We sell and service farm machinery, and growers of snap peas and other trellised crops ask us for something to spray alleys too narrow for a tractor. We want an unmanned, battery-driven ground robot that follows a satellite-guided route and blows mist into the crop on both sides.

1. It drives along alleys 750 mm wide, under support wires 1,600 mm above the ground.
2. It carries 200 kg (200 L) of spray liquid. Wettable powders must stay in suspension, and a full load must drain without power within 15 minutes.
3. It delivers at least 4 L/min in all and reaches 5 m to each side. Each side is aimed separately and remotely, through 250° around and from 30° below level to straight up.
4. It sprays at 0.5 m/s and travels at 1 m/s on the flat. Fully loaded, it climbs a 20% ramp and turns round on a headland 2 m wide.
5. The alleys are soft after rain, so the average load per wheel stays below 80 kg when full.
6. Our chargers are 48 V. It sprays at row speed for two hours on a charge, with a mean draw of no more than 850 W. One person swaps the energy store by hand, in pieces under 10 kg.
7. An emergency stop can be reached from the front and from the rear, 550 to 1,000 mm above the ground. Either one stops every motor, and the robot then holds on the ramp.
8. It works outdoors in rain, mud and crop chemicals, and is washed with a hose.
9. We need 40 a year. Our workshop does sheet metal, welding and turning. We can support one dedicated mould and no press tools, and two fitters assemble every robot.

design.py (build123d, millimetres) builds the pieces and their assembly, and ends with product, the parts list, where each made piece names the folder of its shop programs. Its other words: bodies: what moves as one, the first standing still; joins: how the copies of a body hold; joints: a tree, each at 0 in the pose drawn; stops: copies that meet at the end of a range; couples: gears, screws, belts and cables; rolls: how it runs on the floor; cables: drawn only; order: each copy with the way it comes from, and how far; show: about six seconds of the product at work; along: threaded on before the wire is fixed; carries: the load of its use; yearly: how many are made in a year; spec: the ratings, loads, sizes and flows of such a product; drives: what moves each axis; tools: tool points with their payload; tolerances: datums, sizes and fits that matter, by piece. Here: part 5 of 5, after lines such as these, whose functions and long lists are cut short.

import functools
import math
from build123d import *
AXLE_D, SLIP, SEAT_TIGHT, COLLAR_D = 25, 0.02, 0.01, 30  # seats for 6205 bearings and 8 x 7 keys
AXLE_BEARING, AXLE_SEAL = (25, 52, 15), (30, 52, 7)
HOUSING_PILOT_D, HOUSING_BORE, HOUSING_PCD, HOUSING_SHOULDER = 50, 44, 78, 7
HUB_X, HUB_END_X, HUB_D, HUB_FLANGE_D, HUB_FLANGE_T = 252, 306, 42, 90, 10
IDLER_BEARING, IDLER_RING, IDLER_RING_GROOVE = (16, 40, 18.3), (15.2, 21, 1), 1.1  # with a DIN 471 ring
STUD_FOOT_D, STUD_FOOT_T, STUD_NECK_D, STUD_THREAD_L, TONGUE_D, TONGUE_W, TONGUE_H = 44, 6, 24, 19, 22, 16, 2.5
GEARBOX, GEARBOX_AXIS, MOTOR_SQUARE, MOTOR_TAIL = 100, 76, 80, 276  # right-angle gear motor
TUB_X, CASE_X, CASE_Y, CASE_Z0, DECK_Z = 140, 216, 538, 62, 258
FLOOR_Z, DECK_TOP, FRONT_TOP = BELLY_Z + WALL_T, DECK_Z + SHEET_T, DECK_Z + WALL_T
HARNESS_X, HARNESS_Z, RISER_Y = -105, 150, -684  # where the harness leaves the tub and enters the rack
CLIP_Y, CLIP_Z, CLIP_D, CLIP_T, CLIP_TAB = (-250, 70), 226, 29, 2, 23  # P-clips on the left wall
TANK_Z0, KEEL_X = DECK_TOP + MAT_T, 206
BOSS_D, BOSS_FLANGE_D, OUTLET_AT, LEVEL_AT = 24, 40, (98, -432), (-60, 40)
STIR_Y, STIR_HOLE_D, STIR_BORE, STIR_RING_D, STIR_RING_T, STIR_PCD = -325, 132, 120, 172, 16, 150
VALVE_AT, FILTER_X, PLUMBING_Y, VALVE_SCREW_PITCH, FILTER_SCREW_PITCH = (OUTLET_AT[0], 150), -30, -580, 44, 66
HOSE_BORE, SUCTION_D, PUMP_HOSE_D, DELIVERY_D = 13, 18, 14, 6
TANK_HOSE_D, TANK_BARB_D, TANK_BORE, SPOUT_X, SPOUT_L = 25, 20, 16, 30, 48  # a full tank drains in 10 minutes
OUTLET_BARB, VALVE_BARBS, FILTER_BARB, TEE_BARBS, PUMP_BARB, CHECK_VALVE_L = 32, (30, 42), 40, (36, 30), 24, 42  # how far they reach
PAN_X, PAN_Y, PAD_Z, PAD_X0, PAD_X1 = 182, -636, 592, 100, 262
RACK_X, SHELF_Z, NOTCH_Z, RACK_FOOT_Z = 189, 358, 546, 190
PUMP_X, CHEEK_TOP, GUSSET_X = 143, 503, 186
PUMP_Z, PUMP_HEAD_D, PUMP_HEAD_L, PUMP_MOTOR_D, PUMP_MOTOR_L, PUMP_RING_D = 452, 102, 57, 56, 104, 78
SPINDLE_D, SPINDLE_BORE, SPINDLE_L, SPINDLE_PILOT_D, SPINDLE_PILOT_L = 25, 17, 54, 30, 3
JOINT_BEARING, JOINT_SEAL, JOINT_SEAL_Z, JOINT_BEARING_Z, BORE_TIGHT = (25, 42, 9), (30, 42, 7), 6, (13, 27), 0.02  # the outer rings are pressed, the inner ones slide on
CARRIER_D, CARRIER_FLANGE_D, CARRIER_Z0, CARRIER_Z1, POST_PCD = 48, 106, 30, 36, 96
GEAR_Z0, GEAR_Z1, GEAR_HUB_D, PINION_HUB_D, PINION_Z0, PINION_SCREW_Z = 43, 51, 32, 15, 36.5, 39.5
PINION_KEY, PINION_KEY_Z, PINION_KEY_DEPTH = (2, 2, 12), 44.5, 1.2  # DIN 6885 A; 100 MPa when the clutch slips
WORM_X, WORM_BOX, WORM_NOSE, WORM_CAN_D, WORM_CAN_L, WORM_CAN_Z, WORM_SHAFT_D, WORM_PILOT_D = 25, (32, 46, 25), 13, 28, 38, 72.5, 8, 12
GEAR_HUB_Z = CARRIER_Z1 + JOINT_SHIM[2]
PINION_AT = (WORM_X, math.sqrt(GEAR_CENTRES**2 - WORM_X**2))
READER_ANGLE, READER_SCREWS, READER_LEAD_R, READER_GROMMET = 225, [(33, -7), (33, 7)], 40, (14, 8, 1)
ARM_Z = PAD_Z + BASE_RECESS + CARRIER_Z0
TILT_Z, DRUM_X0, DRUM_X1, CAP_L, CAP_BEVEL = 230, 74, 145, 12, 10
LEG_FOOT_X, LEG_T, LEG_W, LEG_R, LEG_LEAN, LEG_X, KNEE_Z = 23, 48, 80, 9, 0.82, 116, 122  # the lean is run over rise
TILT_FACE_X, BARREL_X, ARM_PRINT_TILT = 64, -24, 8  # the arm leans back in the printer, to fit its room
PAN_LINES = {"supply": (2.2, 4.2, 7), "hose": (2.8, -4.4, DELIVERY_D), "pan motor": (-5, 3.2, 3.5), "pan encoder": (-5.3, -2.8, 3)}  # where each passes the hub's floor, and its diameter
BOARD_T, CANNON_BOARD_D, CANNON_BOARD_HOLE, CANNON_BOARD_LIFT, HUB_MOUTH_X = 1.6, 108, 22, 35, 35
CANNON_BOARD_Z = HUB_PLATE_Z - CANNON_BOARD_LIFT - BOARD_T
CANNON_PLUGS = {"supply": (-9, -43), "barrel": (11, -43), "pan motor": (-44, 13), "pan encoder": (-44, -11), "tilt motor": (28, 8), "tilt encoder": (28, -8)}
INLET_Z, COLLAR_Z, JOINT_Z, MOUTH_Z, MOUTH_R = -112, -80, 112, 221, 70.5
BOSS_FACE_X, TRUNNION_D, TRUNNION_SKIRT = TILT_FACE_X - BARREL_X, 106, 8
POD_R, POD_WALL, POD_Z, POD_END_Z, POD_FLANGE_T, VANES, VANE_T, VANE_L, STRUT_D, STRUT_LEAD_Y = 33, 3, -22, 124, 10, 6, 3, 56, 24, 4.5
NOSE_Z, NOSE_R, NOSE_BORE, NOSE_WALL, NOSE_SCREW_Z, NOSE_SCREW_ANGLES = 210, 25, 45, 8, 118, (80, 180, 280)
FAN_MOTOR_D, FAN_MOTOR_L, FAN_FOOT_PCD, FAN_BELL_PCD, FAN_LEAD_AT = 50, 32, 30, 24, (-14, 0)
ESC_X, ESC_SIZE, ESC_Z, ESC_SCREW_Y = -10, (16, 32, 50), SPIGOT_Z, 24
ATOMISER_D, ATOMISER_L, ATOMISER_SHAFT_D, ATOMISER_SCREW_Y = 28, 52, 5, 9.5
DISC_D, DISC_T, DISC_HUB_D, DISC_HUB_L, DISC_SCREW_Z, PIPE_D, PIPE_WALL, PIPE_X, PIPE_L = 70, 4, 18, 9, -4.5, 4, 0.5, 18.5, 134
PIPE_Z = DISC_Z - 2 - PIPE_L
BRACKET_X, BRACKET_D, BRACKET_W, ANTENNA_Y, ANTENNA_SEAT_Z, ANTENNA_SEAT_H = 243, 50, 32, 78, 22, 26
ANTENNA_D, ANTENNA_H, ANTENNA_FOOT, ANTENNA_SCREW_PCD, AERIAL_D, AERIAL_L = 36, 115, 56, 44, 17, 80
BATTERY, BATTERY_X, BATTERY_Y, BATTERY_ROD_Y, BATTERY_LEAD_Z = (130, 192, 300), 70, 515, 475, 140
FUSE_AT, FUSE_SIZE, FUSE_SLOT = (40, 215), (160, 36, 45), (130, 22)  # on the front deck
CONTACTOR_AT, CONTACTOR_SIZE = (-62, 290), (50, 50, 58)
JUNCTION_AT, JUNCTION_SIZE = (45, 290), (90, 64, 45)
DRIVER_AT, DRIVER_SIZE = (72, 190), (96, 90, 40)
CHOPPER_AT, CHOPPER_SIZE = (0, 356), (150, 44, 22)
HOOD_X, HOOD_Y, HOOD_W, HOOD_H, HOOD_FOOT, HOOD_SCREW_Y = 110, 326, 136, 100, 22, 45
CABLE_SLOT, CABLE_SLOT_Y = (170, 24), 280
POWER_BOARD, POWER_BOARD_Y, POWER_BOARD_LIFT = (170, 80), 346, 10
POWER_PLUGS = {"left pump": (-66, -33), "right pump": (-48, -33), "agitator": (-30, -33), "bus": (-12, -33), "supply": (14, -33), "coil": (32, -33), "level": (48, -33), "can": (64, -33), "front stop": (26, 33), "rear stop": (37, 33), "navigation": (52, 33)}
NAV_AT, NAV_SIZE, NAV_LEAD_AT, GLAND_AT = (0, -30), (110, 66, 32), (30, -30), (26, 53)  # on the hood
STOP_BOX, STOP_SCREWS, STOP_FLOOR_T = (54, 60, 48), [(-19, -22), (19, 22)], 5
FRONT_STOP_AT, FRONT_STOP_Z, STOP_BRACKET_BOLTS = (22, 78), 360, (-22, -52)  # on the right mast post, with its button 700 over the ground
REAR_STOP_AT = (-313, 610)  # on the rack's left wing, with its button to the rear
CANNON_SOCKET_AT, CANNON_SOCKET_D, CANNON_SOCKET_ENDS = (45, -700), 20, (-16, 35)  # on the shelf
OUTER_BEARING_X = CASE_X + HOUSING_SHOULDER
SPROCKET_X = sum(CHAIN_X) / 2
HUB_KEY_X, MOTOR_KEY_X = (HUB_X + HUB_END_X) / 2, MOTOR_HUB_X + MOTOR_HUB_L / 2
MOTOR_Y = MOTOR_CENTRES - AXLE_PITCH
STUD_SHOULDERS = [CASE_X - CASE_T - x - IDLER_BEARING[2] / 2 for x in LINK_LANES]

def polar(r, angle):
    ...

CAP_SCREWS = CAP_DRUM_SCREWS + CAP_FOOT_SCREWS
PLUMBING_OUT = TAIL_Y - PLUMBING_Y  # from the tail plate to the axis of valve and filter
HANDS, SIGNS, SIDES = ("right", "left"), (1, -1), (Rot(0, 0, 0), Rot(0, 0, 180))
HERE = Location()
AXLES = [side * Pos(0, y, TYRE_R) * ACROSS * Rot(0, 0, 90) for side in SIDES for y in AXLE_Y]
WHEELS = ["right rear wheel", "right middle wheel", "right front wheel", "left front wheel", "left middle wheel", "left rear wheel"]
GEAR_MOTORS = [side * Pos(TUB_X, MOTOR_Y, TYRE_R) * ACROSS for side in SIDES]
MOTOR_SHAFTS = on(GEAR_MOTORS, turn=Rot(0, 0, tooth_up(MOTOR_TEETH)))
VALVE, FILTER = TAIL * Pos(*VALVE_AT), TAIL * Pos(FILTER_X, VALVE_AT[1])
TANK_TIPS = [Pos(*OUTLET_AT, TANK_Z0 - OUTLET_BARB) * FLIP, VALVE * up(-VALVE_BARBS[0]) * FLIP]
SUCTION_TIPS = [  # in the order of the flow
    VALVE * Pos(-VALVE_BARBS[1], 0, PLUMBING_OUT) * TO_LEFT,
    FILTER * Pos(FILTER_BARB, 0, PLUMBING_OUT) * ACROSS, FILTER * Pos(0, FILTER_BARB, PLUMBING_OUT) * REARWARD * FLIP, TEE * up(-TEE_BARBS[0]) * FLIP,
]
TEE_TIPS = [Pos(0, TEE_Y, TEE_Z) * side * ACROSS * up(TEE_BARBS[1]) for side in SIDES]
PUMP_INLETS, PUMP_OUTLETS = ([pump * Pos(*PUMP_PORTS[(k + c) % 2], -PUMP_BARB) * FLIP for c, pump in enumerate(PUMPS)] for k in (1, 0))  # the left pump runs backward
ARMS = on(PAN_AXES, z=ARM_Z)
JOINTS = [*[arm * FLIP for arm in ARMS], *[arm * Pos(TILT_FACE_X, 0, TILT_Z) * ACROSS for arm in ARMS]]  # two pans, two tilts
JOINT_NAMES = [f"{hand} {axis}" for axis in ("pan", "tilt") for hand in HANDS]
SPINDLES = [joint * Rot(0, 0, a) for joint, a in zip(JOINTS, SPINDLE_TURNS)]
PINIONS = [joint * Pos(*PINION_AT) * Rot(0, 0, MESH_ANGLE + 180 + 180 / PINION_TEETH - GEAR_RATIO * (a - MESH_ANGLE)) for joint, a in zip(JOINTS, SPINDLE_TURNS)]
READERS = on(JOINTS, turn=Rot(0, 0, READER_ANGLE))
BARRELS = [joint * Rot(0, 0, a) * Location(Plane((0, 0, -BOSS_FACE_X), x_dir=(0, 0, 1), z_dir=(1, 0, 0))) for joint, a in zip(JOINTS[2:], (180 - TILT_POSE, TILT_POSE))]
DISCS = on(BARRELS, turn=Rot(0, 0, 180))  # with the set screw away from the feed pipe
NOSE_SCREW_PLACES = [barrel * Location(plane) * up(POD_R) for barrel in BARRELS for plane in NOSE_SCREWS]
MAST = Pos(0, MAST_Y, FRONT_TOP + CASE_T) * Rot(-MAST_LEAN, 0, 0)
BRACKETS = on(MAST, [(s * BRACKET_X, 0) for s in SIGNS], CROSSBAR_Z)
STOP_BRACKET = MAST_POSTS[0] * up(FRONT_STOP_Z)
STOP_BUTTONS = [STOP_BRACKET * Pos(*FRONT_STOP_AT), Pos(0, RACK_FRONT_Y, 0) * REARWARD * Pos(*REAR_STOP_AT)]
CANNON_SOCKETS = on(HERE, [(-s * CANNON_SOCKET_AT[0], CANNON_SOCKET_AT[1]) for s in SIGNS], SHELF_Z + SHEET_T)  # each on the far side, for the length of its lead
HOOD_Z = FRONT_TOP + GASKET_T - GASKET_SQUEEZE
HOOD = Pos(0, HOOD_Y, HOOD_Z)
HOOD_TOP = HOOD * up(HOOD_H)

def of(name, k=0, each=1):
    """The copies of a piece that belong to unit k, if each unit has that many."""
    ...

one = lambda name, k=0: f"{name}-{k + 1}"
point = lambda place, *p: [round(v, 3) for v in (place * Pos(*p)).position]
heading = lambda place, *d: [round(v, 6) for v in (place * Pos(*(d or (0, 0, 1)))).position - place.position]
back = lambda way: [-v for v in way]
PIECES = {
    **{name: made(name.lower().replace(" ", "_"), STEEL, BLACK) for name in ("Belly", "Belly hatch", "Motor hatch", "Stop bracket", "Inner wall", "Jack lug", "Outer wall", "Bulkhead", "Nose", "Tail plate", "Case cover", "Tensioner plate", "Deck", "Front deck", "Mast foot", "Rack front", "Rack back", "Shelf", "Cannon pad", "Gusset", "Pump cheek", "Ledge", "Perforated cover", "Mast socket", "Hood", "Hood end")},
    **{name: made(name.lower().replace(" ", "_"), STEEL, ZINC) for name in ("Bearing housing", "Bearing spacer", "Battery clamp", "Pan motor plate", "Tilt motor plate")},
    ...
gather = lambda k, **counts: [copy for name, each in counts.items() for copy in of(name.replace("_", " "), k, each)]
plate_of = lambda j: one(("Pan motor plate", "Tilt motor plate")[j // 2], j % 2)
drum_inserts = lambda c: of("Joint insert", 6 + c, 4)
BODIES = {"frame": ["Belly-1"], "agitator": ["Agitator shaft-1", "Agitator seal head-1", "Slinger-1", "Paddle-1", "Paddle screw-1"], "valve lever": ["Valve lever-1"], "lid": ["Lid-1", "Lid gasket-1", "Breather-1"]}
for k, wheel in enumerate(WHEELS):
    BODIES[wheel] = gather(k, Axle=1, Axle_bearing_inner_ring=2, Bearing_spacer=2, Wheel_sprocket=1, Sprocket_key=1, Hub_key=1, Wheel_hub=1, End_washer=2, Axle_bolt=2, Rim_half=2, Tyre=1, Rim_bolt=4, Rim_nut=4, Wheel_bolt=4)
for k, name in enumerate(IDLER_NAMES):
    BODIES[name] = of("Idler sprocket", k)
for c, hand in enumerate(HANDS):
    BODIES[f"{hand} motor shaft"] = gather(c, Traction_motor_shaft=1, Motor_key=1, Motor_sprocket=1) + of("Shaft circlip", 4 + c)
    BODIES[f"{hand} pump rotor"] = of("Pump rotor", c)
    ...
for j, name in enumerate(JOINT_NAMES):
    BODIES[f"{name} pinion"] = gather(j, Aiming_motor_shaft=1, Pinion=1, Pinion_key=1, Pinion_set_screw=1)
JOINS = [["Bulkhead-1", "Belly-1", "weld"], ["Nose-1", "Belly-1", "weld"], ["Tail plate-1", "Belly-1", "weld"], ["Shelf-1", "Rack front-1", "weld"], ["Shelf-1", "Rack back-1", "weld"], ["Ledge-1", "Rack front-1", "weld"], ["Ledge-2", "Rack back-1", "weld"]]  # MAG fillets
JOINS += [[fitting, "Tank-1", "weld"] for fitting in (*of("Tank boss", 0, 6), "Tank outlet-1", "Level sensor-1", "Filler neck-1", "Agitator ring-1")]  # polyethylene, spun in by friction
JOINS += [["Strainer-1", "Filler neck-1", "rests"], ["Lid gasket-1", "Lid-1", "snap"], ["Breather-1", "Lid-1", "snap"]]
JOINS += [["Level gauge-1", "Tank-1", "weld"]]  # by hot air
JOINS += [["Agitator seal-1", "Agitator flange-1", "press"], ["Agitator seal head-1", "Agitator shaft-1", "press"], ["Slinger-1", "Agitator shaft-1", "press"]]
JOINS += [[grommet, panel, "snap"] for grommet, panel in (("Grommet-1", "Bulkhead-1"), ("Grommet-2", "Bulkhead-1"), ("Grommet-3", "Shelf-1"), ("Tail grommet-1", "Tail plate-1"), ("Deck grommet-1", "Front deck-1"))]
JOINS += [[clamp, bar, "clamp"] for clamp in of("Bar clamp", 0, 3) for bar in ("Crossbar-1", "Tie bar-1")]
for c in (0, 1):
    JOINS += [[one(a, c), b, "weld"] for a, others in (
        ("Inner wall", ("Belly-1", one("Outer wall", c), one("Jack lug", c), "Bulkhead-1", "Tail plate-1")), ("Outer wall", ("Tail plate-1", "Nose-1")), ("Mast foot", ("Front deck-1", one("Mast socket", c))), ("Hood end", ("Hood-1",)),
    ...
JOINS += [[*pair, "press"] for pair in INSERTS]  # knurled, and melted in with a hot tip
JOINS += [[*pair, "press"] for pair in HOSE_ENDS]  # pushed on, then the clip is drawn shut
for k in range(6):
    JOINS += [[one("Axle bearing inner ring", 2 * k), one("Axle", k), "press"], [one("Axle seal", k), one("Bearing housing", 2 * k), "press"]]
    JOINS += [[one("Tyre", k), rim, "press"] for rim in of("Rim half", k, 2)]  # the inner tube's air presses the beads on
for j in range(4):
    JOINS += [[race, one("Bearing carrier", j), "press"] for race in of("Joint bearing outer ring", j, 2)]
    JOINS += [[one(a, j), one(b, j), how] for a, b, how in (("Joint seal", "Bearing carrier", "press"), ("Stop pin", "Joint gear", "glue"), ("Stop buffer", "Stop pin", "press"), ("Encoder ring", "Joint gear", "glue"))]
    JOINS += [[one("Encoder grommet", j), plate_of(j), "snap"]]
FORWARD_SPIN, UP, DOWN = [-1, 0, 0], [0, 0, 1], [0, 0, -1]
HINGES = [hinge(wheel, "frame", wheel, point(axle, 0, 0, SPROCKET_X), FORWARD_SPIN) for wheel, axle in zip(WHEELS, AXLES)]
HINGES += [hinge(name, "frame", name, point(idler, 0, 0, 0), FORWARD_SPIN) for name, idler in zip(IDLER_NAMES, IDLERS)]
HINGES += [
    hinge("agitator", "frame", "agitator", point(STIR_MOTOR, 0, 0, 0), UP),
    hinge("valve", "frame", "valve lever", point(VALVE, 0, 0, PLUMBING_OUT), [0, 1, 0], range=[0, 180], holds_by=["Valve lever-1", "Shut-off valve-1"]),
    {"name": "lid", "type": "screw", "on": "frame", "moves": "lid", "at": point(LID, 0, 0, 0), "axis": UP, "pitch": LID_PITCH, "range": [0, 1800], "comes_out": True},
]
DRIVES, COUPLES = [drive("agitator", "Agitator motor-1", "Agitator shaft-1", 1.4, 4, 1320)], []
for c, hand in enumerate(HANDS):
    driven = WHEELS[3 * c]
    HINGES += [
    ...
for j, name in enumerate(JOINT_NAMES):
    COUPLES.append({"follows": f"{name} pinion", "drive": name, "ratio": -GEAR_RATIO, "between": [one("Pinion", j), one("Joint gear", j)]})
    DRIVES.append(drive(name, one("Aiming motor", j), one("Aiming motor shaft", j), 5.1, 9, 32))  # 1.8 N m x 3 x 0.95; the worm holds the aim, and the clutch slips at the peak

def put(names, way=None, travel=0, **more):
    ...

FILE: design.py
def group(name, steps, way=None, travel=0, **more):
    return [{"group": name, "steps": steps}, put("@" + name, way, travel, **more)]


def axle_steps(k):
    """One hand holds the sprocket in the case while the other pushes the axle through it; the inner bearing follows from the tub."""
    out, outer, inner = heading(AXLES[k]), 2 * k, 2 * k + 1
    bearing = lambda i: [one("Axle bearing outer ring", i), one("Axle bearing inner ring", i)]
    return [
        put(one("Wheel sprocket", k), UP, 180),
        *group(f"axle {k + 1}", [
            put(one("Bearing housing", outer)), put(bearing(outer), out, 30), put(one("Bearing circlip", k), out, 15), put(one("Axle seal", k), out, 15),
            put(one("Axle", k), out, 140), put(one("Bearing spacer", outer), back(out), 115), put(one("Sprocket key", k), UP, 15), put(one("Hub key", k), UP, 15),
        ], out, 110),
        put(of("Housing screw", outer, 4), out, 20),
        put(one("Bearing spacer", inner), back(out), 35), put(one("Bearing housing", inner), back(out), 32), put(bearing(inner), back(out), 28),
        put(of("Housing screw", inner, 4), back(out), 45), put(one("End washer", inner), back(out), 15), put(one("Axle bolt", inner), back(out), 30),
    ]


def traction_steps(c):
    out = heading(GEAR_MOTORS[c])
    aside = lambda travel: [[travel * v for v in out], [0, 0, 180]]
    tensioner = lambda k, pin: group(f"tensioner {k + 1}", [put(one(pin, c)), put(gather(k, Idler_inner_ring=1, Idler_sprocket=1), back(out), 30), put(one("Idler circlip", k), back(out), 10)], path=aside(-TONGUE_H - 0.8))
    return [
        *tensioner(2 * c, "Tensioner pin"), *tensioner(2 * c + 1, "Long tensioner pin"),
        put(of("Tensioner plate", c, 2), out, 10), put(of("Tensioner screw", c, 2), out, 45), put(of("Oil port plug", c, 2), out, 15),
        *group(f"{HANDS[c]} traction motor", [
            put(gather(c, Traction_motor=1, Traction_motor_shaft=1)), put(one("Motor key", c), path=[heading(MOTOR_SHAFTS[c], 5, 0, 0), [50 * v for v in out]]),
            put(one("Motor sprocket", c), out, 50), put(one("Shaft circlip", 4 + c), out, 10),
        ], path=aside(-40)),
        *[put(of(name, c, 4), path=aside(-138)) for name in ("Traction motor washer", "Traction motor screw")],
        put(one("Jack screw", c), path=[heading(SIDES[c], 0, -12, 0), [0, 0, 150]]),
        *[put(chain, in_place="threaded") for chain in (one("Drive chain", c), *of("Link chain", c, 2))],
    ]


def wheel_steps(k):
    out = heading(AXLES[k])
    return [
        put(one("Wheel hub", k), out, 60), put(one("End washer", 2 * k), out, 10), put(one("Axle bolt", 2 * k), out, 25),
        *group(WHEELS[k], [put(one("Tyre", k)), put(one("Rim half", 2 * k), out, 55), put(one("Rim half", 2 * k + 1), back(out), 55), put(of("Rim bolt", k, 4), back(out), 60), put(of("Rim nut", k, 4), out, 55)], out, 80),
        put(of("Wheel bolt", k, 4), out, 45),
    ]


def carrier_group(j, travel):
    inward = heading(JOINTS[j])
    bearing = lambda i: [one("Joint bearing outer ring", i), one("Joint bearing inner ring", i)]
    steps = [put(one("Bearing carrier", j)), put(one("Carrier O-ring", j), back(inward), 20), put(bearing(2 * j), back(inward), 20), put(one("Joint spacer", j), inward, 20), put(bearing(2 * j + 1), inward, 12), put(one("Joint seal", j), back(inward), 12), put(one("Encoder head", j), inward, 10), put(of("Encoder screw", j, 2), inward, 15)]
    return group(f"{JOINT_NAMES[j]} bearings", steps, inward, travel)


def spindle_steps(j):
    inward = heading(JOINTS[j])
    return [put(of("Joint insert", j, 6), inward, 20), put(one("Spindle", j), inward, 20), put(of("Spindle screw", j, 6), inward, 20)]


def gearing_steps(j):
    inward = heading(JOINTS[j])
    return [
        put(one("Joint shim", j), inward, 50), put(one("Gear key", j), path=[[6 * v for v in heading(SPINDLES[j], 1, 0, 0)], [50 * v for v in inward]]),
        *group(f"{JOINT_NAMES[j]} gear", [put(one("Joint gear", j)), put(one("Encoder ring", j), back(inward), 12), put(one("Stop pin", j), inward, 12), put(one("Stop buffer", j), inward, 10)], inward, 50),
        put(one("Shaft circlip", j), inward, 35), put(of("Motor post", j, 4), inward, 50),
        *group(f"{JOINT_NAMES[j]} motor", [
            put(plate_of(j)), put(one("Encoder grommet", j), inward, 10), put(gather(j, Aiming_motor=1, Aiming_motor_shaft=1), inward, 25), put(of("Aiming motor screw", j, 4), back(inward), 20),
            put(one("Pinion key", j), heading(PINIONS[j], 1, 0, 0), 5), put(one("Pinion", j), back(inward), 20), put(one("Pinion set screw", j), heading(PINIONS[j], -1, 0, 0), 8),
        ], inward, 50),
        put(of("Motor plate screw", j, 4), inward, 60),
    ]


def gimbal_steps(c):
    """The arm gets its whole loom and the hose before its hub is closed, and is screwed to the rack while nothing stands over the screws."""
    hand, out = HANDS[c], heading(JOINTS[2 + c])
    arm = [
        put(one("Arm", c)), put(drum_inserts(c), out, 65), put(of("Board insert", c, 4), UP, 50), *spindle_steps(c), put(one("Hub bung", c), UP, 55),
        put(one("Cannon board", c), UP, 45), put(of("Hub standoff", c, 4), UP, 45),
    ]
    gimbal = [put(one("Pan base", c)), *carrier_group(c, 30), *group(f"{hand} arm", arm, UP, 55), *gearing_steps(c)]
    return [
        *group(f"{hand} pan cover", [put(one("Pan cover", c)), put(one("Pan cover grommet", c), DOWN, 10)], UP, 65), *group(f"{hand} gimbal", gimbal, UP, 60), put(of("Base screw", c, 4), UP, 35),
        put(one("Hub gasket", c), UP, 10), put(one("Hub plate", c), UP, 10), put(of("Hub plate screw", c, 4), UP, 12),
    ]


def barrel_steps(c):
    """Lead and hose are drawn through spindle and strut while the pod is open at both ends."""
    hand, mouth, out = HANDS[c], heading(BARRELS[c]), heading(JOINTS[2 + c])
    inlet = back(mouth)
    return [
        *carrier_group(2 + c, 80), *group(f"{hand} barrel", [put(one("Barrel", c)), put(of("Pod insert", c, 3), inlet, 75), *spindle_steps(2 + c)], back(out), 60), *gearing_steps(2 + c),
        *group(f"{hand} fan motor", [put(one("Fan motor mount", c)), put(one("Mount O-ring", c), mouth, 12), put(gather(c, Fan_motor_stator=1, Fan_motor_rotor=1), inlet, 10), put(of("Fan motor screw", c, 4), mouth, 30)], inlet, 80),
        put(of("Mount screw", c, 3), inlet, 75), put(one("Fan", c), inlet, 30), put(of("Fan screw", c, 4), inlet, 35), put(one("Spinner", c), inlet, 25), put(one("Spinner screw", c), inlet, 40),
        put(one("Inlet collar", c), inlet, 30), put(of("Collar screw", c, 4), inlet, 45),
        *group(f"{hand} atomiser", [
            put(one("Pod nose", c)), put(one("Nose O-ring", c), inlet, 18), put(one("Feed pipe", c), mouth, 132), put(gather(c, Atomiser_motor=1, Atomiser_shaft=1), inlet, 145), put(of("Atomiser screw", c, 2), mouth, 30),
            put(one("Atomiser disc", c), mouth, 20), put(one("Disc set screw", c), heading(DISCS[c], 1, 0, 0), 10),
            put(one("Speed controller", c), inlet, 20), put(of("Speed controller screw", c, 2), inlet, 60), put(one("Delivery hose end", 2 + c), inlet, 50),
        ], mouth, 80),
        *[put(one("Pod nose screw", k), heading(NOSE_SCREW_PLACES[k]), 15) for k in range(3 * c, 3 * c + 3)],
        put(one("Nozzle", c), mouth, 125), put(of("Nozzle screw", c, 4), mouth, 40),
        put(one("Cap gasket", c), out, 10), put(one("Arm cap", c), out, 10), put(of("Cap screw", c, len(CAP_SCREWS)), out, 25),
    ]


FRONTWARD, REAR, RIGHT, LEFT, MAST_UP, MAST_REAR = [0, 1, 0], [0, -1, 0], [1, 0, 0], [-1, 0, 0], heading(MAST), heading(MAST, 0, -1, 0)
OUTWARD = (RIGHT, LEFT)
both = lambda name, travel: [put(one(name, c), OUTWARD[c], travel) for c in (0, 1)]
TANK_STEPS = [
    put("Tank-1"), put(of("Tank boss", 0, 6) + ["Tank outlet-1", "Level sensor-1"], DOWN, 20), put("Agitator ring-1", DOWN, 12), put("Filler neck-1", UP, 12), put("Level gauge-1", RIGHT, 20), put(of("Ring insert", 0, 6), DOWN, 15), put("Tank hose end-1", DOWN, 20),
    *group("agitator", [
        put("Agitator flange-1"), put("Agitator seal-1", UP, 12), put("Flange O-ring-1", UP, 15),
        *group("agitator motor", [put(["Agitator motor-1", "Agitator shaft-1"]), put("Slinger-1", UP, 70)], DOWN, 80), put(of("Agitator motor screw", 0, 4), DOWN, 20),
        put("Agitator seal head-1", UP, 45), put("Paddle-1", UP, 30), put("Paddle screw-1", UP, 15),
    ], DOWN, 75),
    put(of("Flange screw", 0, 6), DOWN, 25),
]
DECK_STEPS = [put("Deck-1"), put("Tank mat-1", UP, 10), *group("tank", TANK_STEPS, UP, 150), put(of("Tank washer", 0, 6), DOWN, 30), put(of("Tank screw", 0, 6), DOWN, 45)]
FRONT_STEPS = [
    put("Front deck-1"), put(of("Mast foot", 0, 2), UP, 10), put(of("Mast socket", 0, 2), UP, 10), put("Deck grommet-1", UP, 10), put("Fuse block-1", UP, 10), put(of("Fuse block screw", 0, 2), UP, 50),
    put(of("Board standoff", 0, 6), UP, 10), put("Power board-1", UP, 10), put(of("Board screw", 0, 6), UP, 12), put("Hood gasket-1", UP, 25),
    *group("hood", [
        put("Hood-1"), *both("Hood end", 10), put("Navigation controller-1", UP, 10), put(of("Controller screw", 0, 2), UP, 40), put(of("Controller nut", 0, 2), DOWN, 100),
        put("Hood gland-1", UP, 15), put("Hood gland nut-1", DOWN, 100),
    ], UP, 30),
    put(of("Hood screw", 0, 4), UP, 12),
]
pump_steps = lambda c: [put(gather(c, Pump=1, Pump_rotor=1)), *[put(copy, OUTWARD[1 - c], 105) for copy in (one("Pump hose end", 2 + c), one("Outlet hose", c), one("Check valve", c), one("Delivery hose end", c))]]
stop_steps = lambda k: [put(one("Emergency stop button", k), heading(STOP_BUTTONS[k]), 10), put(of("Stop button screw", k, 2), heading(STOP_BUTTONS[k]), 65), put(of("Stop button nut", k, 2), back(heading(STOP_BUTTONS[k])), 15)]
RACK_STEPS = [
    put("Rack front-1"), put("Shelf-1", REAR, 10), put(of("Gusset", 0, 2), DOWN, 10), put(of("Pump cheek", 0, 2), UP, 10), put("Ledge-1", REAR, 10),
    *group("rack back", [put("Rack back-1"), put("Ledge-2", FRONTWARD, 10)], REAR, 30),
    *[step for c in (0, 1) for step in group(f"{HANDS[c]} pad", [put(one("Cannon pad", c)), put(of("Clinch nut", c, 4), DOWN, 45)], UP, 50)],
    put(of("Cannon socket", 0, 2), path=[[0, 0, 25], [0, 40, 0], [0, 0, 270]]), put(of("Cannon socket nut", 0, 2), DOWN, 20),
    put("Grommet-3", DOWN, 10), *group("tee", [put("Tee-1"), *both("Pump hose end", 20)], UP, 280), put("Tee nut-1", DOWN, 40), put("Suction hose end-4", DOWN, 20),
    *[step for c in (0, 1) for step in (*group(f"{HANDS[c]} pump", pump_steps(c), OUTWARD[c], 230), put(of("Plumbing screw", c, 4), OUTWARD[c], 120))],
    *stop_steps(1),
]
MAST_STEPS = [
    put("Tie bar-1"), put(of("Bar clamp", 0, 3), RIGHT, 400), *both("Upper post", 30), put(of("Tie bar bolt", 0, 2), MAST_REAR, 35), put(of("Mast nut", 0, 9)[7:], back(MAST_REAR), 12),
    *both("Tie bar plug", 12), put(of("Mast collar", 0, 2), back(MAST_UP), 110), put(of("Lower post", 0, 2), back(MAST_UP), 100),
    put(of("Mast collar bolt", 0, 2), MAST_REAR, 45), put(of("Mast nut", 0, 2), back(MAST_REAR), 12),
    put("Crossbar-1", RIGHT, 480), put(of("Clamp bolt", 0, 3), MAST_REAR, 40), put(of("Mast nut", 0, 5)[2:], back(MAST_REAR), 12),
    *both("Antenna bracket", 40), put(of("Bracket bolt", 0, 2), MAST_UP, 55), put(of("Mast nut", 0, 7)[5:], back(MAST_UP), 15), *both("Crossbar plug", 15),
    put(of("Antenna", 0, 2), MAST_UP, 60), put(of("Antenna screw", 0, 6), MAST_UP, 20), put(of("Aerial", 0, 2), back(MAST_UP), 12),
]
ORDER = [
    put("Belly-1"), *both("Inner wall", 10), put(of("Jack lug", 0, 2), UP, 125), put("Bulkhead-1", UP, 175), *both("Outer wall", 10), put("Tail plate-1", REAR, 10), put("Nose-1", FRONTWARD, 105),
    put(of("Grommet", 0, 2), FRONTWARD, 10), put("Tail grommet-1", REAR, 10),
    *[step for k in range(6) for step in axle_steps(k)], *traction_steps(0), *traction_steps(1),
    put(["Contactor-1", "Junction box-1", "Brake chopper-1", *of("Traction driver", 0, 2), *of("Battery socket", 0, 2)], UP, 175), put(of("Floor screw", 0, 14), UP, 180),
    put(of("Harness clip", 0, 2), UP, 70), put(of("Harness clip screw", 0, 2), path=[[40, 0, 0], [0, 0, 70]]),
    put("Battery rod-1", UP, 15), put("Battery rod nut-1", DOWN, 15),
    put(of("Case cover", 0, 2), REAR, 10), put(of("Case cover screw", 0, 4), REAR, 15),
    *group("front deck", FRONT_STEPS, UP, 170), *group("deck", DECK_STEPS, UP, 140), put(of("Deck shim", 0, 12), DOWN, 22), *[put(of("Deck screw", c, 6), OUTWARD[c], 15) for c in (0, 1)],
    *[step for k in range(6) for step in wheel_steps(k)],
    *group("rack", RACK_STEPS, REAR, 70), put(of("Rack screw", 0, 8), REAR, 20),
    *group("valve", [put(["Shut-off valve-1", "Valve lever-1"]), put("Tank hose end-2", FRONTWARD, 20), put("Suction hose end-1", LEFT, 20)], REAR, 220),
    *group("filter", [put("Line filter-1"), put("Suction hose end-2", RIGHT, 20), put("Suction hose end-3", UP, 20)], REAR, 190), put(of("Plumbing screw", 2, 4), REAR, 195),
    put(["Belly hatch-1", *of("Motor hatch", 0, 2)], DOWN, 30), put(of("Hatch screw", 0, 14), DOWN, 30),
    *gimbal_steps(0), *gimbal_steps(1), put("Perforated cover-1", UP, 75), put(of("Perforated cover screw", 0, 4), UP, 80), *barrel_steps(0), *barrel_steps(1),
    *group("mast", MAST_STEPS, MAST_UP, 125),
    put(of("Socket bolt", 0, 4), back(MAST_REAR), 45), *[put(of("Socket nut", c, 2), path=[[14 * v for v in MAST_REAR], [160 * v for v in OUTWARD[c]]]) for c in (0, 1)],
    *group("front stop", [put("Stop bracket-1"), *stop_steps(0)], LEFT, 10), put(of("Stop bracket bolt", 0, 2), RIGHT, 45), put(of("Stop bracket nut", 0, 2), LEFT, 15),
    put(of("Battery", 0, 2), UP, 330), put("Battery clamp-1", UP, 45), put("Wing nut-1", UP, 20),
    put("Strainer-1", UP, 130), *group("lid", [put("Lid-1"), put("Lid gasket-1", DOWN, 25), put("Breather-1", UP, 20)], UP, 25),
]


# ---------------------------------------------------------------- cables and hoses
# Rails
#   48 V pack:   two batteries (80 A each, switched on at their own buttons) <-> docks <-> fuse block on the front deck. Its 5 A fuse feeds the power board; its 125 A fuse feeds the contactor.
#   48 V bus:    contactor -> junction box, 76 A rated, 145 A for seconds. The contactor's coil runs through both stop buttons, so either cuts every motor.
#   braking:     current flows back into the packs (40 A in all; a loaded 20% descent gives 12 A). When they are full or cut off, the chopper holds the bus at 57 V, with up to 800 W.
#   12 V, 2 A:   converter on the power board -> contactor coil, navigation controller, antennas. 5 V, 0.2 A -> its controller and the level sensor.
#   12 V, 3 A:   converter on each cannon board -> two aiming motors. 5 V, 0.1 A -> its controller and two encoders.
# Loads
#   traction motor, 25 A, 50 A peak: traction driver, by a 3 x 4 mm2 lead; its Hall encoder and its brake by a second lead from the same driver
#   pump, 1.5 A, and agitator, 1 A: a MOSFET each on the power board, by a lead with two power cores and the Hall signal
#   aiming motor, 0.9 A, 2 A peak: a bridge on the cannon board; encoder: an input of that board
#   fan, 7 A, and atomiser, 4 A: the speed controller in the pod, which takes 48 V and two set points from the cannon board
#   CAN runs in the bus leads from the junction box's hub to the drivers and the cannon boards, in a lead of its own to the power board, and on to the navigation controller.
# Plugs on the power board
#   JST VH: supply 3 pins, bus 4. JST XH: front stop 2, level sensor 3, navigation 4, pumps and agitator 5. JST XA: rear stop 2. Molex Micro-Fit: contactor coil 2, CAN 3.
# Power
#   spraying a row at 0.5 m/s: traction 240 W, fans at 80% speed 345 W, discs 90 W, pumps 70 W, agitator 50 W, aiming and controls 50 W: 845 W, or 2 h on 90% of 1920 Wh
#   everything at full speed: traction 750 W, sprayer 1250 W, aiming and controls 50 W: 2050 W, or 50 min, in which the tank is empty after 42
# Twist
#   pan, 145 degrees each way: the supply lead is torsion cable for 360 degrees a metre, and lies free for 450 from its socket to the hub's bung; the hose for 350; motor and encoder have loose silicone cores
#   tilt, 100 degrees each way: lead and hose lie free for 340 from the tie in the leg to the pod's nose
# Leads and hoses are drawn through fixed points, without their slack
# Liquid: tank outlet -> valve (or out of its drain spout) -> filter -> tee -> two pumps -> check valve -> pan spindle -> leg -> tilt spindle -> strut -> feed pipe -> disc.
def lead(d, *legs, finish="black rubber"):
    """A cable through corners, each rounded to over three diameters. A leg is a body, a place, and corners in that place."""
    stops = [(body, Vector(point(place, *p))) for body, place, *spots in legs for p in spots]
    ways = [(b - a).normalized() for (_, a), (_, b) in zip(stops, stops[1:])]
    through = [(*stops[0], ways[0])]
    for (body, p), a, b in zip(stops[1:], ways, ways[1:]):
        reach = 3.2 * d * math.tan(math.radians(a.get_angle(b)) / 2)
        through += [(body, p - a * reach, a), (body, p + b * reach, b)] if reach > 1 else [(body, p, (a + b).normalized())]
    through.append((*stops[-1], ways[-1]))
    return {"d": d, "finish": finish, "through": [[body, [round(v, 2) for v in p], [round(v, 4) for v in way]] for body, p, way in through]}


def jumper(d, body, place, start, end, way, finish="black rubber"):
    """A short S between two ends that face each other."""
    return {"d": d, "finish": finish, "through": [[body, point(place, *p), heading(place, *way)] for p in (start, end)]}


fixed = lambda *spots: ("frame", HERE, *spots)
CONTACTOR_TOP, JUNCTION_TOP = (FLOOR_Z + size[2] for size in (CONTACTOR_SIZE, JUNCTION_SIZE))
up_to_fuse = lambda x, z: ((x, FUSE_AT[1], z), (x, FUSE_AT[1], FRONT_TOP))
BOARD_TOP, HUB_BOARD_TOP = FRONT_TOP + POWER_BOARD_LIFT + BOARD_T, CANNON_BOARD_Z + BOARD_T
plug_at = lambda name, z: (POWER_PLUGS[name][0], POWER_BOARD_Y + POWER_PLUGS[name][1], z)
hub_plug = lambda name, z: (*CANNON_PLUGS[name], z)
leg_middle = lambda y, z: (LEG_FOOT_X + LEG_LEAN * z, y, z)


def from_board(name, z):
    """Up from a plug, over, and down through the deck's slot to a height in the tub."""
    x = POWER_PLUGS[name][0]
    return plug_at(name, BOARD_TOP), plug_at(name, BOARD_TOP + 40), (x, CABLE_SLOT_Y, BOARD_TOP + 40), (x, CABLE_SLOT_Y, z)


def to_rack(u, v):
    """Through the clips on the tub's left side, the tail plate and the shelf; u and v place a cable in the bundle."""
    x, clipped = HARNESS_X + u, CLIP_D / 2 - TUB_X + u
    return (clipped, 200, CLIP_Z + v), (clipped, -410, CLIP_Z + v), (x, -490, HARNESS_Z + v), (x, -585, HARNESS_Z + v), (u, RISER_Y + v, SHELF_Z - 50)


def through_pan(c, line, depth, height):
    """From a depth under the arm, up the spindle and through the bung, to a height in the hub."""
    x, y, _ = PAN_LINES[line]
    return ("frame", ARMS[c], (x, y, -depth), (x, y, -SPINDLE_L - 4)), (f"{HANDS[c]} arm", ARMS[c], (x, y, 0), (x, y, height))


HOSE, tip = "#2d3a4a rubber", lambda place: point(place, 0, 0, 0)
CABLES = [
    *[lead(11, fixed((s * BATTERY_X, BATTERY_Y - BATTERY[1] / 2 - 11, BATTERY_LEAD_Z), (s * BATTERY_X, 375, BATTERY_LEAD_Z), (x, 330, 152), *up_to_fuse(x, 152))) for s, x in zip(SIGNS, (94, -4))],
    lead(8, fixed((-62, 302, CONTACTOR_TOP), (-62, 302, 188), *up_to_fuse(20, 188)), finish="red rubber"),
    lead(8, fixed((-55, 278, CONTACTOR_TOP), (-55, 278, 174), (10, 268, 174), (10, 268, JUNCTION_TOP)), finish="red rubber"),
    lead(8, fixed((42, 270, JUNCTION_TOP), (42, 270, 162), *up_to_fuse(42, 162))),
    lead(5, fixed(*from_board("supply", 205), *up_to_fuse(64, 205))),
    lead(5, fixed(*from_board("bus", 195), (28, 290, 195), (28, 290, JUNCTION_TOP))),
    lead(4, fixed(*from_board("can", 180), (46, 305, 180), (46, 305, JUNCTION_TOP))),
    lead(4, fixed(*from_board("coil", 212), (-76, 290, 200), (-76, 290, CONTACTOR_TOP))),
    lead(4, fixed(*from_board("level", 230), (-45, 236, 230), (*LEVEL_AT, 222), (*LEVEL_AT, TANK_Z0 - 24))),
    lead(5, fixed(*from_board("agitator", 214), (0, -235, 214), (0, -265, 165), (0, STIR_Y + 21, 165))),
    lead(5, fixed(plug_at("front stop", BOARD_TOP), point(HOOD_TOP, *GLAND_AT, 55)), ("frame", STOP_BRACKET, (6, 24, -200), (6, 24, 20), (6, FRONT_STOP_AT[1] - STOP_BOX[1] / 2, 20))),
    lead(4, fixed(*from_board("rear stop", 240), (30, 248, 240), *to_rack(0, 1), (0, RISER_Y + 1, 450), (0, -560, 515), (-205, -560, 515), (REAR_STOP_AT[0], -560, 562), (REAR_STOP_AT[0], -560, REAR_STOP_AT[1] - STOP_BOX[1] / 2))),
    lead(7, fixed((JUNCTION_AT[0], JUNCTION_AT[1] + JUNCTION_SIZE[1] / 2, 100), (JUNCTION_AT[0], CHOPPER_AT[1] - CHOPPER_SIZE[1] / 2, 100))),
    lead(5, fixed(plug_at("navigation", BOARD_TOP), plug_at("navigation", 320), point(HOOD, *NAV_LEAD_AT, 70), point(HOOD_TOP, *NAV_LEAD_AT, 0))),
    lead(9, fixed((70, JUNCTION_AT[1] - JUNCTION_SIZE[1] / 2, 110), (70, DRIVER_AT[1] + DRIVER_SIZE[1] / 2, 110))),
    lead(9, fixed((6, JUNCTION_AT[1] - JUNCTION_SIZE[1] / 2, 110), (6, -DRIVER_AT[1], 110), (DRIVER_SIZE[0] / 2 - DRIVER_AT[0], -DRIVER_AT[1], 110))),
    *[jumper(d, "frame", side, (x, DRIVER_AT[1] - DRIVER_SIZE[1] / 2, 120), (x, MOTOR_Y + MOTOR_TAIL, 126), REAR) for side in SIDES for d, x in ((9, 56), (5, 80))],
    lead(TANK_HOSE_D, fixed(tip(TANK_TIPS[0]), (*OUTLET_AT, VALVE_AT[1]), tip(TANK_TIPS[1])), finish=HOSE),
    lead(SUCTION_D, fixed(*map(tip, SUCTION_TIPS[:2])), finish=HOSE),
    jumper(SUCTION_D, "frame", HERE, *map(tip, SUCTION_TIPS[2:]), UP, HOSE),
]
MAST_DROPS = ([(231, 350, 600), (234, 368, 760), (236, 394, 1000), (230, 406, 1160)], [(-219, 362, 600), (-208, 385, 780), (-208, 402, 1000), (-231, 410, 1160)])

for c, (hand, s) in enumerate(zip(HANDS, SIGNS)):
    arm, barrel, pan, tilt = f"{hand} arm", f"{hand} barrel", JOINTS[c], JOINTS[2 + c]
    nav_side = (s * NAV_SIZE[0] / 2, HOOD_Y + NAV_AT[1], HOOD_Z + HOOD_H + 18)
    up_the_leg = lambda y: [(arm, ARMS[c], leg_middle(y, 40), leg_middle(y, 142), (leg_middle(y, 142)[0], y, TILT_Z), (TILT_FACE_X + SPINDLE_L - 4, y, TILT_Z))]
    CABLES += [
        lead(10, fixed(nav_side, (s * 232, *nav_side[1:]), *MAST_DROPS[c]), ("frame", BRACKETS[c], (0, 26, -80), (0, 24, -20), (0, ANTENNA_Y - ANTENNA_D / 2, -20))),
        lead(5, fixed(*from_board(f"{hand} pump", 233), *to_rack(s * 6, 7), (s * 6, RISER_Y + 7, 400), (s * 12, PAN_Y, PUMP_Z), (s * (PUMP_X - PUMP_MOTOR_L), PAN_Y, PUMP_Z))),
        lead(7, fixed((70 + s * 9, 272, JUNCTION_TOP), (70 + s * 9, 272, 220), *to_rack(-s * 6, -6)[:-1]), ("frame", CANNON_SOCKETS[c], (0, 0, -70), (0, 0, CANNON_SOCKET_ENDS[0]))),
        lead(7, ("frame", CANNON_SOCKETS[c], (0, 0, CANNON_SOCKET_ENDS[1]), (0, 0, 147 + s * 7)), *through_pan(c, "supply", ARM_Z - 511, 44), (arm, ARMS[c], hub_plug("supply", 44), hub_plug("supply", HUB_BOARD_TOP))),
        lead(6, (arm, ARMS[c], hub_plug("barrel", HUB_BOARD_TOP), hub_plug("barrel", 39)), *up_the_leg(-STRUT_LEAD_Y), (barrel, BARRELS[c], (BOSS_FACE_X, -STRUT_LEAD_Y, 0), (ESC_X, -STRUT_LEAD_Y, 0), (ESC_X, -STRUT_LEAD_Y, ESC_Z - ESC_SIZE[2]))),
        lead(3.5, ("frame", pan, (WORM_X - WORM_CAN_D / 2, -34, WORM_CAN_Z), (-5, -34, WORM_CAN_Z)), *through_pan(c, "pan motor", WORM_CAN_Z, 36), (arm, ARMS[c], hub_plug("pan motor", 36), hub_plug("pan motor", HUB_BOARD_TOP))),
        lead(3, ("frame", READERS[c], (READER_LEAD_R, 0, CARRIER_Z1 + 5.5), (READER_LEAD_R, 0, 79)), *through_pan(c, "pan encoder", 79, 36), (arm, ARMS[c], hub_plug("pan encoder", 36), hub_plug("pan encoder", HUB_BOARD_TOP))),
        lead(3.5, (arm, ARMS[c], hub_plug("tilt motor", HUB_BOARD_TOP), hub_plug("tilt motor", 34), leg_middle(16, 42), leg_middle(20, 136)), (arm, tilt, (WORM_X, -70, WORM_CAN_Z), (WORM_X, PINION_AT[1] + WORM_NOSE - WORM_BOX[1] - WORM_CAN_L, WORM_CAN_Z))),
        lead(3, (arm, ARMS[c], hub_plug("tilt encoder", HUB_BOARD_TOP), hub_plug("tilt encoder", 31), leg_middle(-16, 42), leg_middle(-18, 138)), (arm, READERS[2 + c], (READER_LEAD_R, 0, 73), (READER_LEAD_R, 0, CARRIER_Z1 + 5.5))),
        jumper(5, barrel, BARRELS[c], (ESC_X, 9, ESC_Z - ESC_SIZE[2]), (*FAN_LEAD_AT, POD_Z), DOWN),
        jumper(4, barrel, BARRELS[c], (ESC_X, 0, ESC_Z), (ESC_X, 0, NOSE_Z - POD_WALL - ATOMISER_L), UP),
        jumper(PUMP_HOSE_D, "frame", HERE, tip(TEE_TIPS[c]), tip(PUMP_INLETS[c]), (s, 0, 0), HOSE),
        lead(DELIVERY_D, ("frame", PUMP_OUTLETS[c], (0, 0, CHECK_VALVE_L), (0, 0, CHECK_VALVE_L + 22)), fixed((s * 55, PAN_Y - 44, 462), (s * 55, PAN_Y - 40, 514)), *through_pan(c, "hose", ARM_Z - 514, 37), *up_the_leg(STRUT_LEAD_Y), (barrel, BARRELS[c], (BOSS_FACE_X, STRUT_LEAD_Y, 0), (PIPE_X, STRUT_LEAD_Y, 0), (PIPE_X, 0, 55), (PIPE_X, 0, PIPE_Z)), finish=HOSE),
    ]


def seats(datums, size, *spots):
    return {"general": "ISO 2768-mK", "datums": datums, "features": [{"at": at, "size": size, "position": 0.03, "ra": 1.6} for at in spots]}


SEAT_R, SLIP_R = (AXLE_D + SEAT_TIGHT) / 2, (AXLE_D - SLIP) / 2
TOLERANCES = {
    "Bearing housing": seats([[HOUSING_PCD / 2, 0, 0], [HOUSING_PILOT_D / 2 - 0.05, 0, -1.5]], "H7", [0, 0, HOUSING_SHOULDER + 5]),
    "Bearing carrier": seats([[CARRIER_D / 2 + 5, 0, CARRIER_Z0], [CARRIER_D / 2 - 0.05, 0, CARRIER_Z0 - 2]], "JS7", *[[0, 0, z + 3] for z in JOINT_BEARING_Z]),
    "Axle": seats([[0, SEAT_R + 1, OUTER_BEARING_X + AXLE_BEARING[2]]], "js7", [0, SEAT_R, OUTER_BEARING_X + 5], [0, SLIP_R, SPROCKET_X], [0, SLIP_R, HUB_KEY_X]),
    "Wheel hub": seats([[0, HUB_D / 2 + 3, 0]], "H7", [0, 0, 0]),
    "Spindle": seats([[0, SPINDLE_PILOT_D / 2 + 4, 0], [0, SPINDLE_PILOT_D / 2, -1.5]], "js7", [0, SLIP_R, JOINT_BEARING_Z[0] + 3]),
    "Joint gear": seats([[0, GEAR_HUB_D / 2 - 1.5, GEAR_HUB_Z]], "H7", [0, 0, GEAR_Z0]),
    "Pinion": seats([[0, PINION_HUB_D / 2 - 1.5, PINION_Z0]], "H7", [0, 0, PINION_KEY_Z]),
    **{name: seats([[0, STUD_FOOT_D / 2 - 4, 0]], "js7", [0, (IDLER_BEARING[0] - SLIP) / 2, z + 9]) for name, z in zip(("Tensioner pin", "Long tensioner pin"), STUD_SHOULDERS)},
}
SPRAYING = {f"{hand} {name}": turns for hand, s in zip(HANDS, SIGNS) for name, turns in (("fan", 2880), ("atomiser", 4320), ("pump", s * 720))} | {"agitator": 720}
product = {
    "name": "Six-wheeled agricultural spraying ground robot",
    "yearly": 40,
    "pieces": PIECES,
    "bodies": BODIES,
    "joins": JOINS,
    "joints": HINGES,
    "stops": [{"joint": "valve", "at": at, "between": ["Valve lever-1", "Shut-off valve-1"]} for at in (0, 180)],
    "couples": COUPLES,
    "drives": DRIVES,
    "rolls": {"along": FRONTWARD, "wheels": [[wheel, one("Tyre", k)] for k, wheel in enumerate(WHEELS)]},
    "tools": [{"on": "Tank-1", "at": [0, -80, 500], "payload_kg": 200}, *[{"on": one("Nozzle", c), "at": point(BARRELS[c], 0, 0, MOUTH_Z), "payload_kg": 0} for c in (0, 1)]],
    "cables": CABLES,
    "order": ORDER,
    "show": [
        {"move": {"right pan": 90, "left pan": -90, "right tilt": 37, "left tilt": 37}, "seconds": 2.9, "steady": True},
        {"move": {"roll": 900, "right tilt": 105, "left tilt": 105, "right pan": 125, "left pan": -125, **SPRAYING}, "seconds": 2.2, "steady": True},
        {"move": {"roll": 1400, "right tilt": 68, "left tilt": 68, "right pan": 90, "left pan": -90, **{name: 1.5 * turns for name, turns in SPRAYING.items()}}, "seconds": 1.2, "steady": True},
    ],
    "tolerances": TOLERANCES,
    "carries": [{"on": ["Tank-1"], "newtons": 1960}],
    "spec": {
        "size": [None, 680, None],
        "grams": 200000,
        "volts": 48, "watts": 850, "run_hours": 2, "use": "vehicle, outdoor, wet",  # spraying a row; 2050 W with everything at full speed
        "loads": [{"in": "Tank-1", "bar": 0.05}, {"joint": "right rear wheel", "newton_metres": 250}, {"joint": "right tilt", "newton_metres": 9}],  # a full tank's head, and peak torques
        "flows": [
            {"of": "water", "bar": 0.05, "in": point(VALVE, 0, 0, -28), "out": point(VALVE, -40, 0, PLUMBING_OUT), "open": {"valve": 0}, "shut": {"valve": 90}, "bore": 10},
            {"of": "water", "bar": 0.05, "in": point(VALVE, 0, 0, -28), "out": point(VALVE, SPOUT_X, 2 - SPOUT_L, PLUMBING_OUT), "open": {"valve": 180}, "shut": {"valve": 90}, "bore": 14},
            {"of": "water", "bar": 0.05, "in": point(FILTER, 38, 0, PLUMBING_OUT), "out": point(FILTER, 0, 38, PLUMBING_OUT), "bore": 10},
            {"of": "air", "bar": 0.01, "in": point(BARRELS[0], *polar(55, 20), INLET_Z + 10), "out": point(BARRELS[0], *polar(50, 20), MOUTH_Z - 5), "bore": 6},
        ],
    },
}
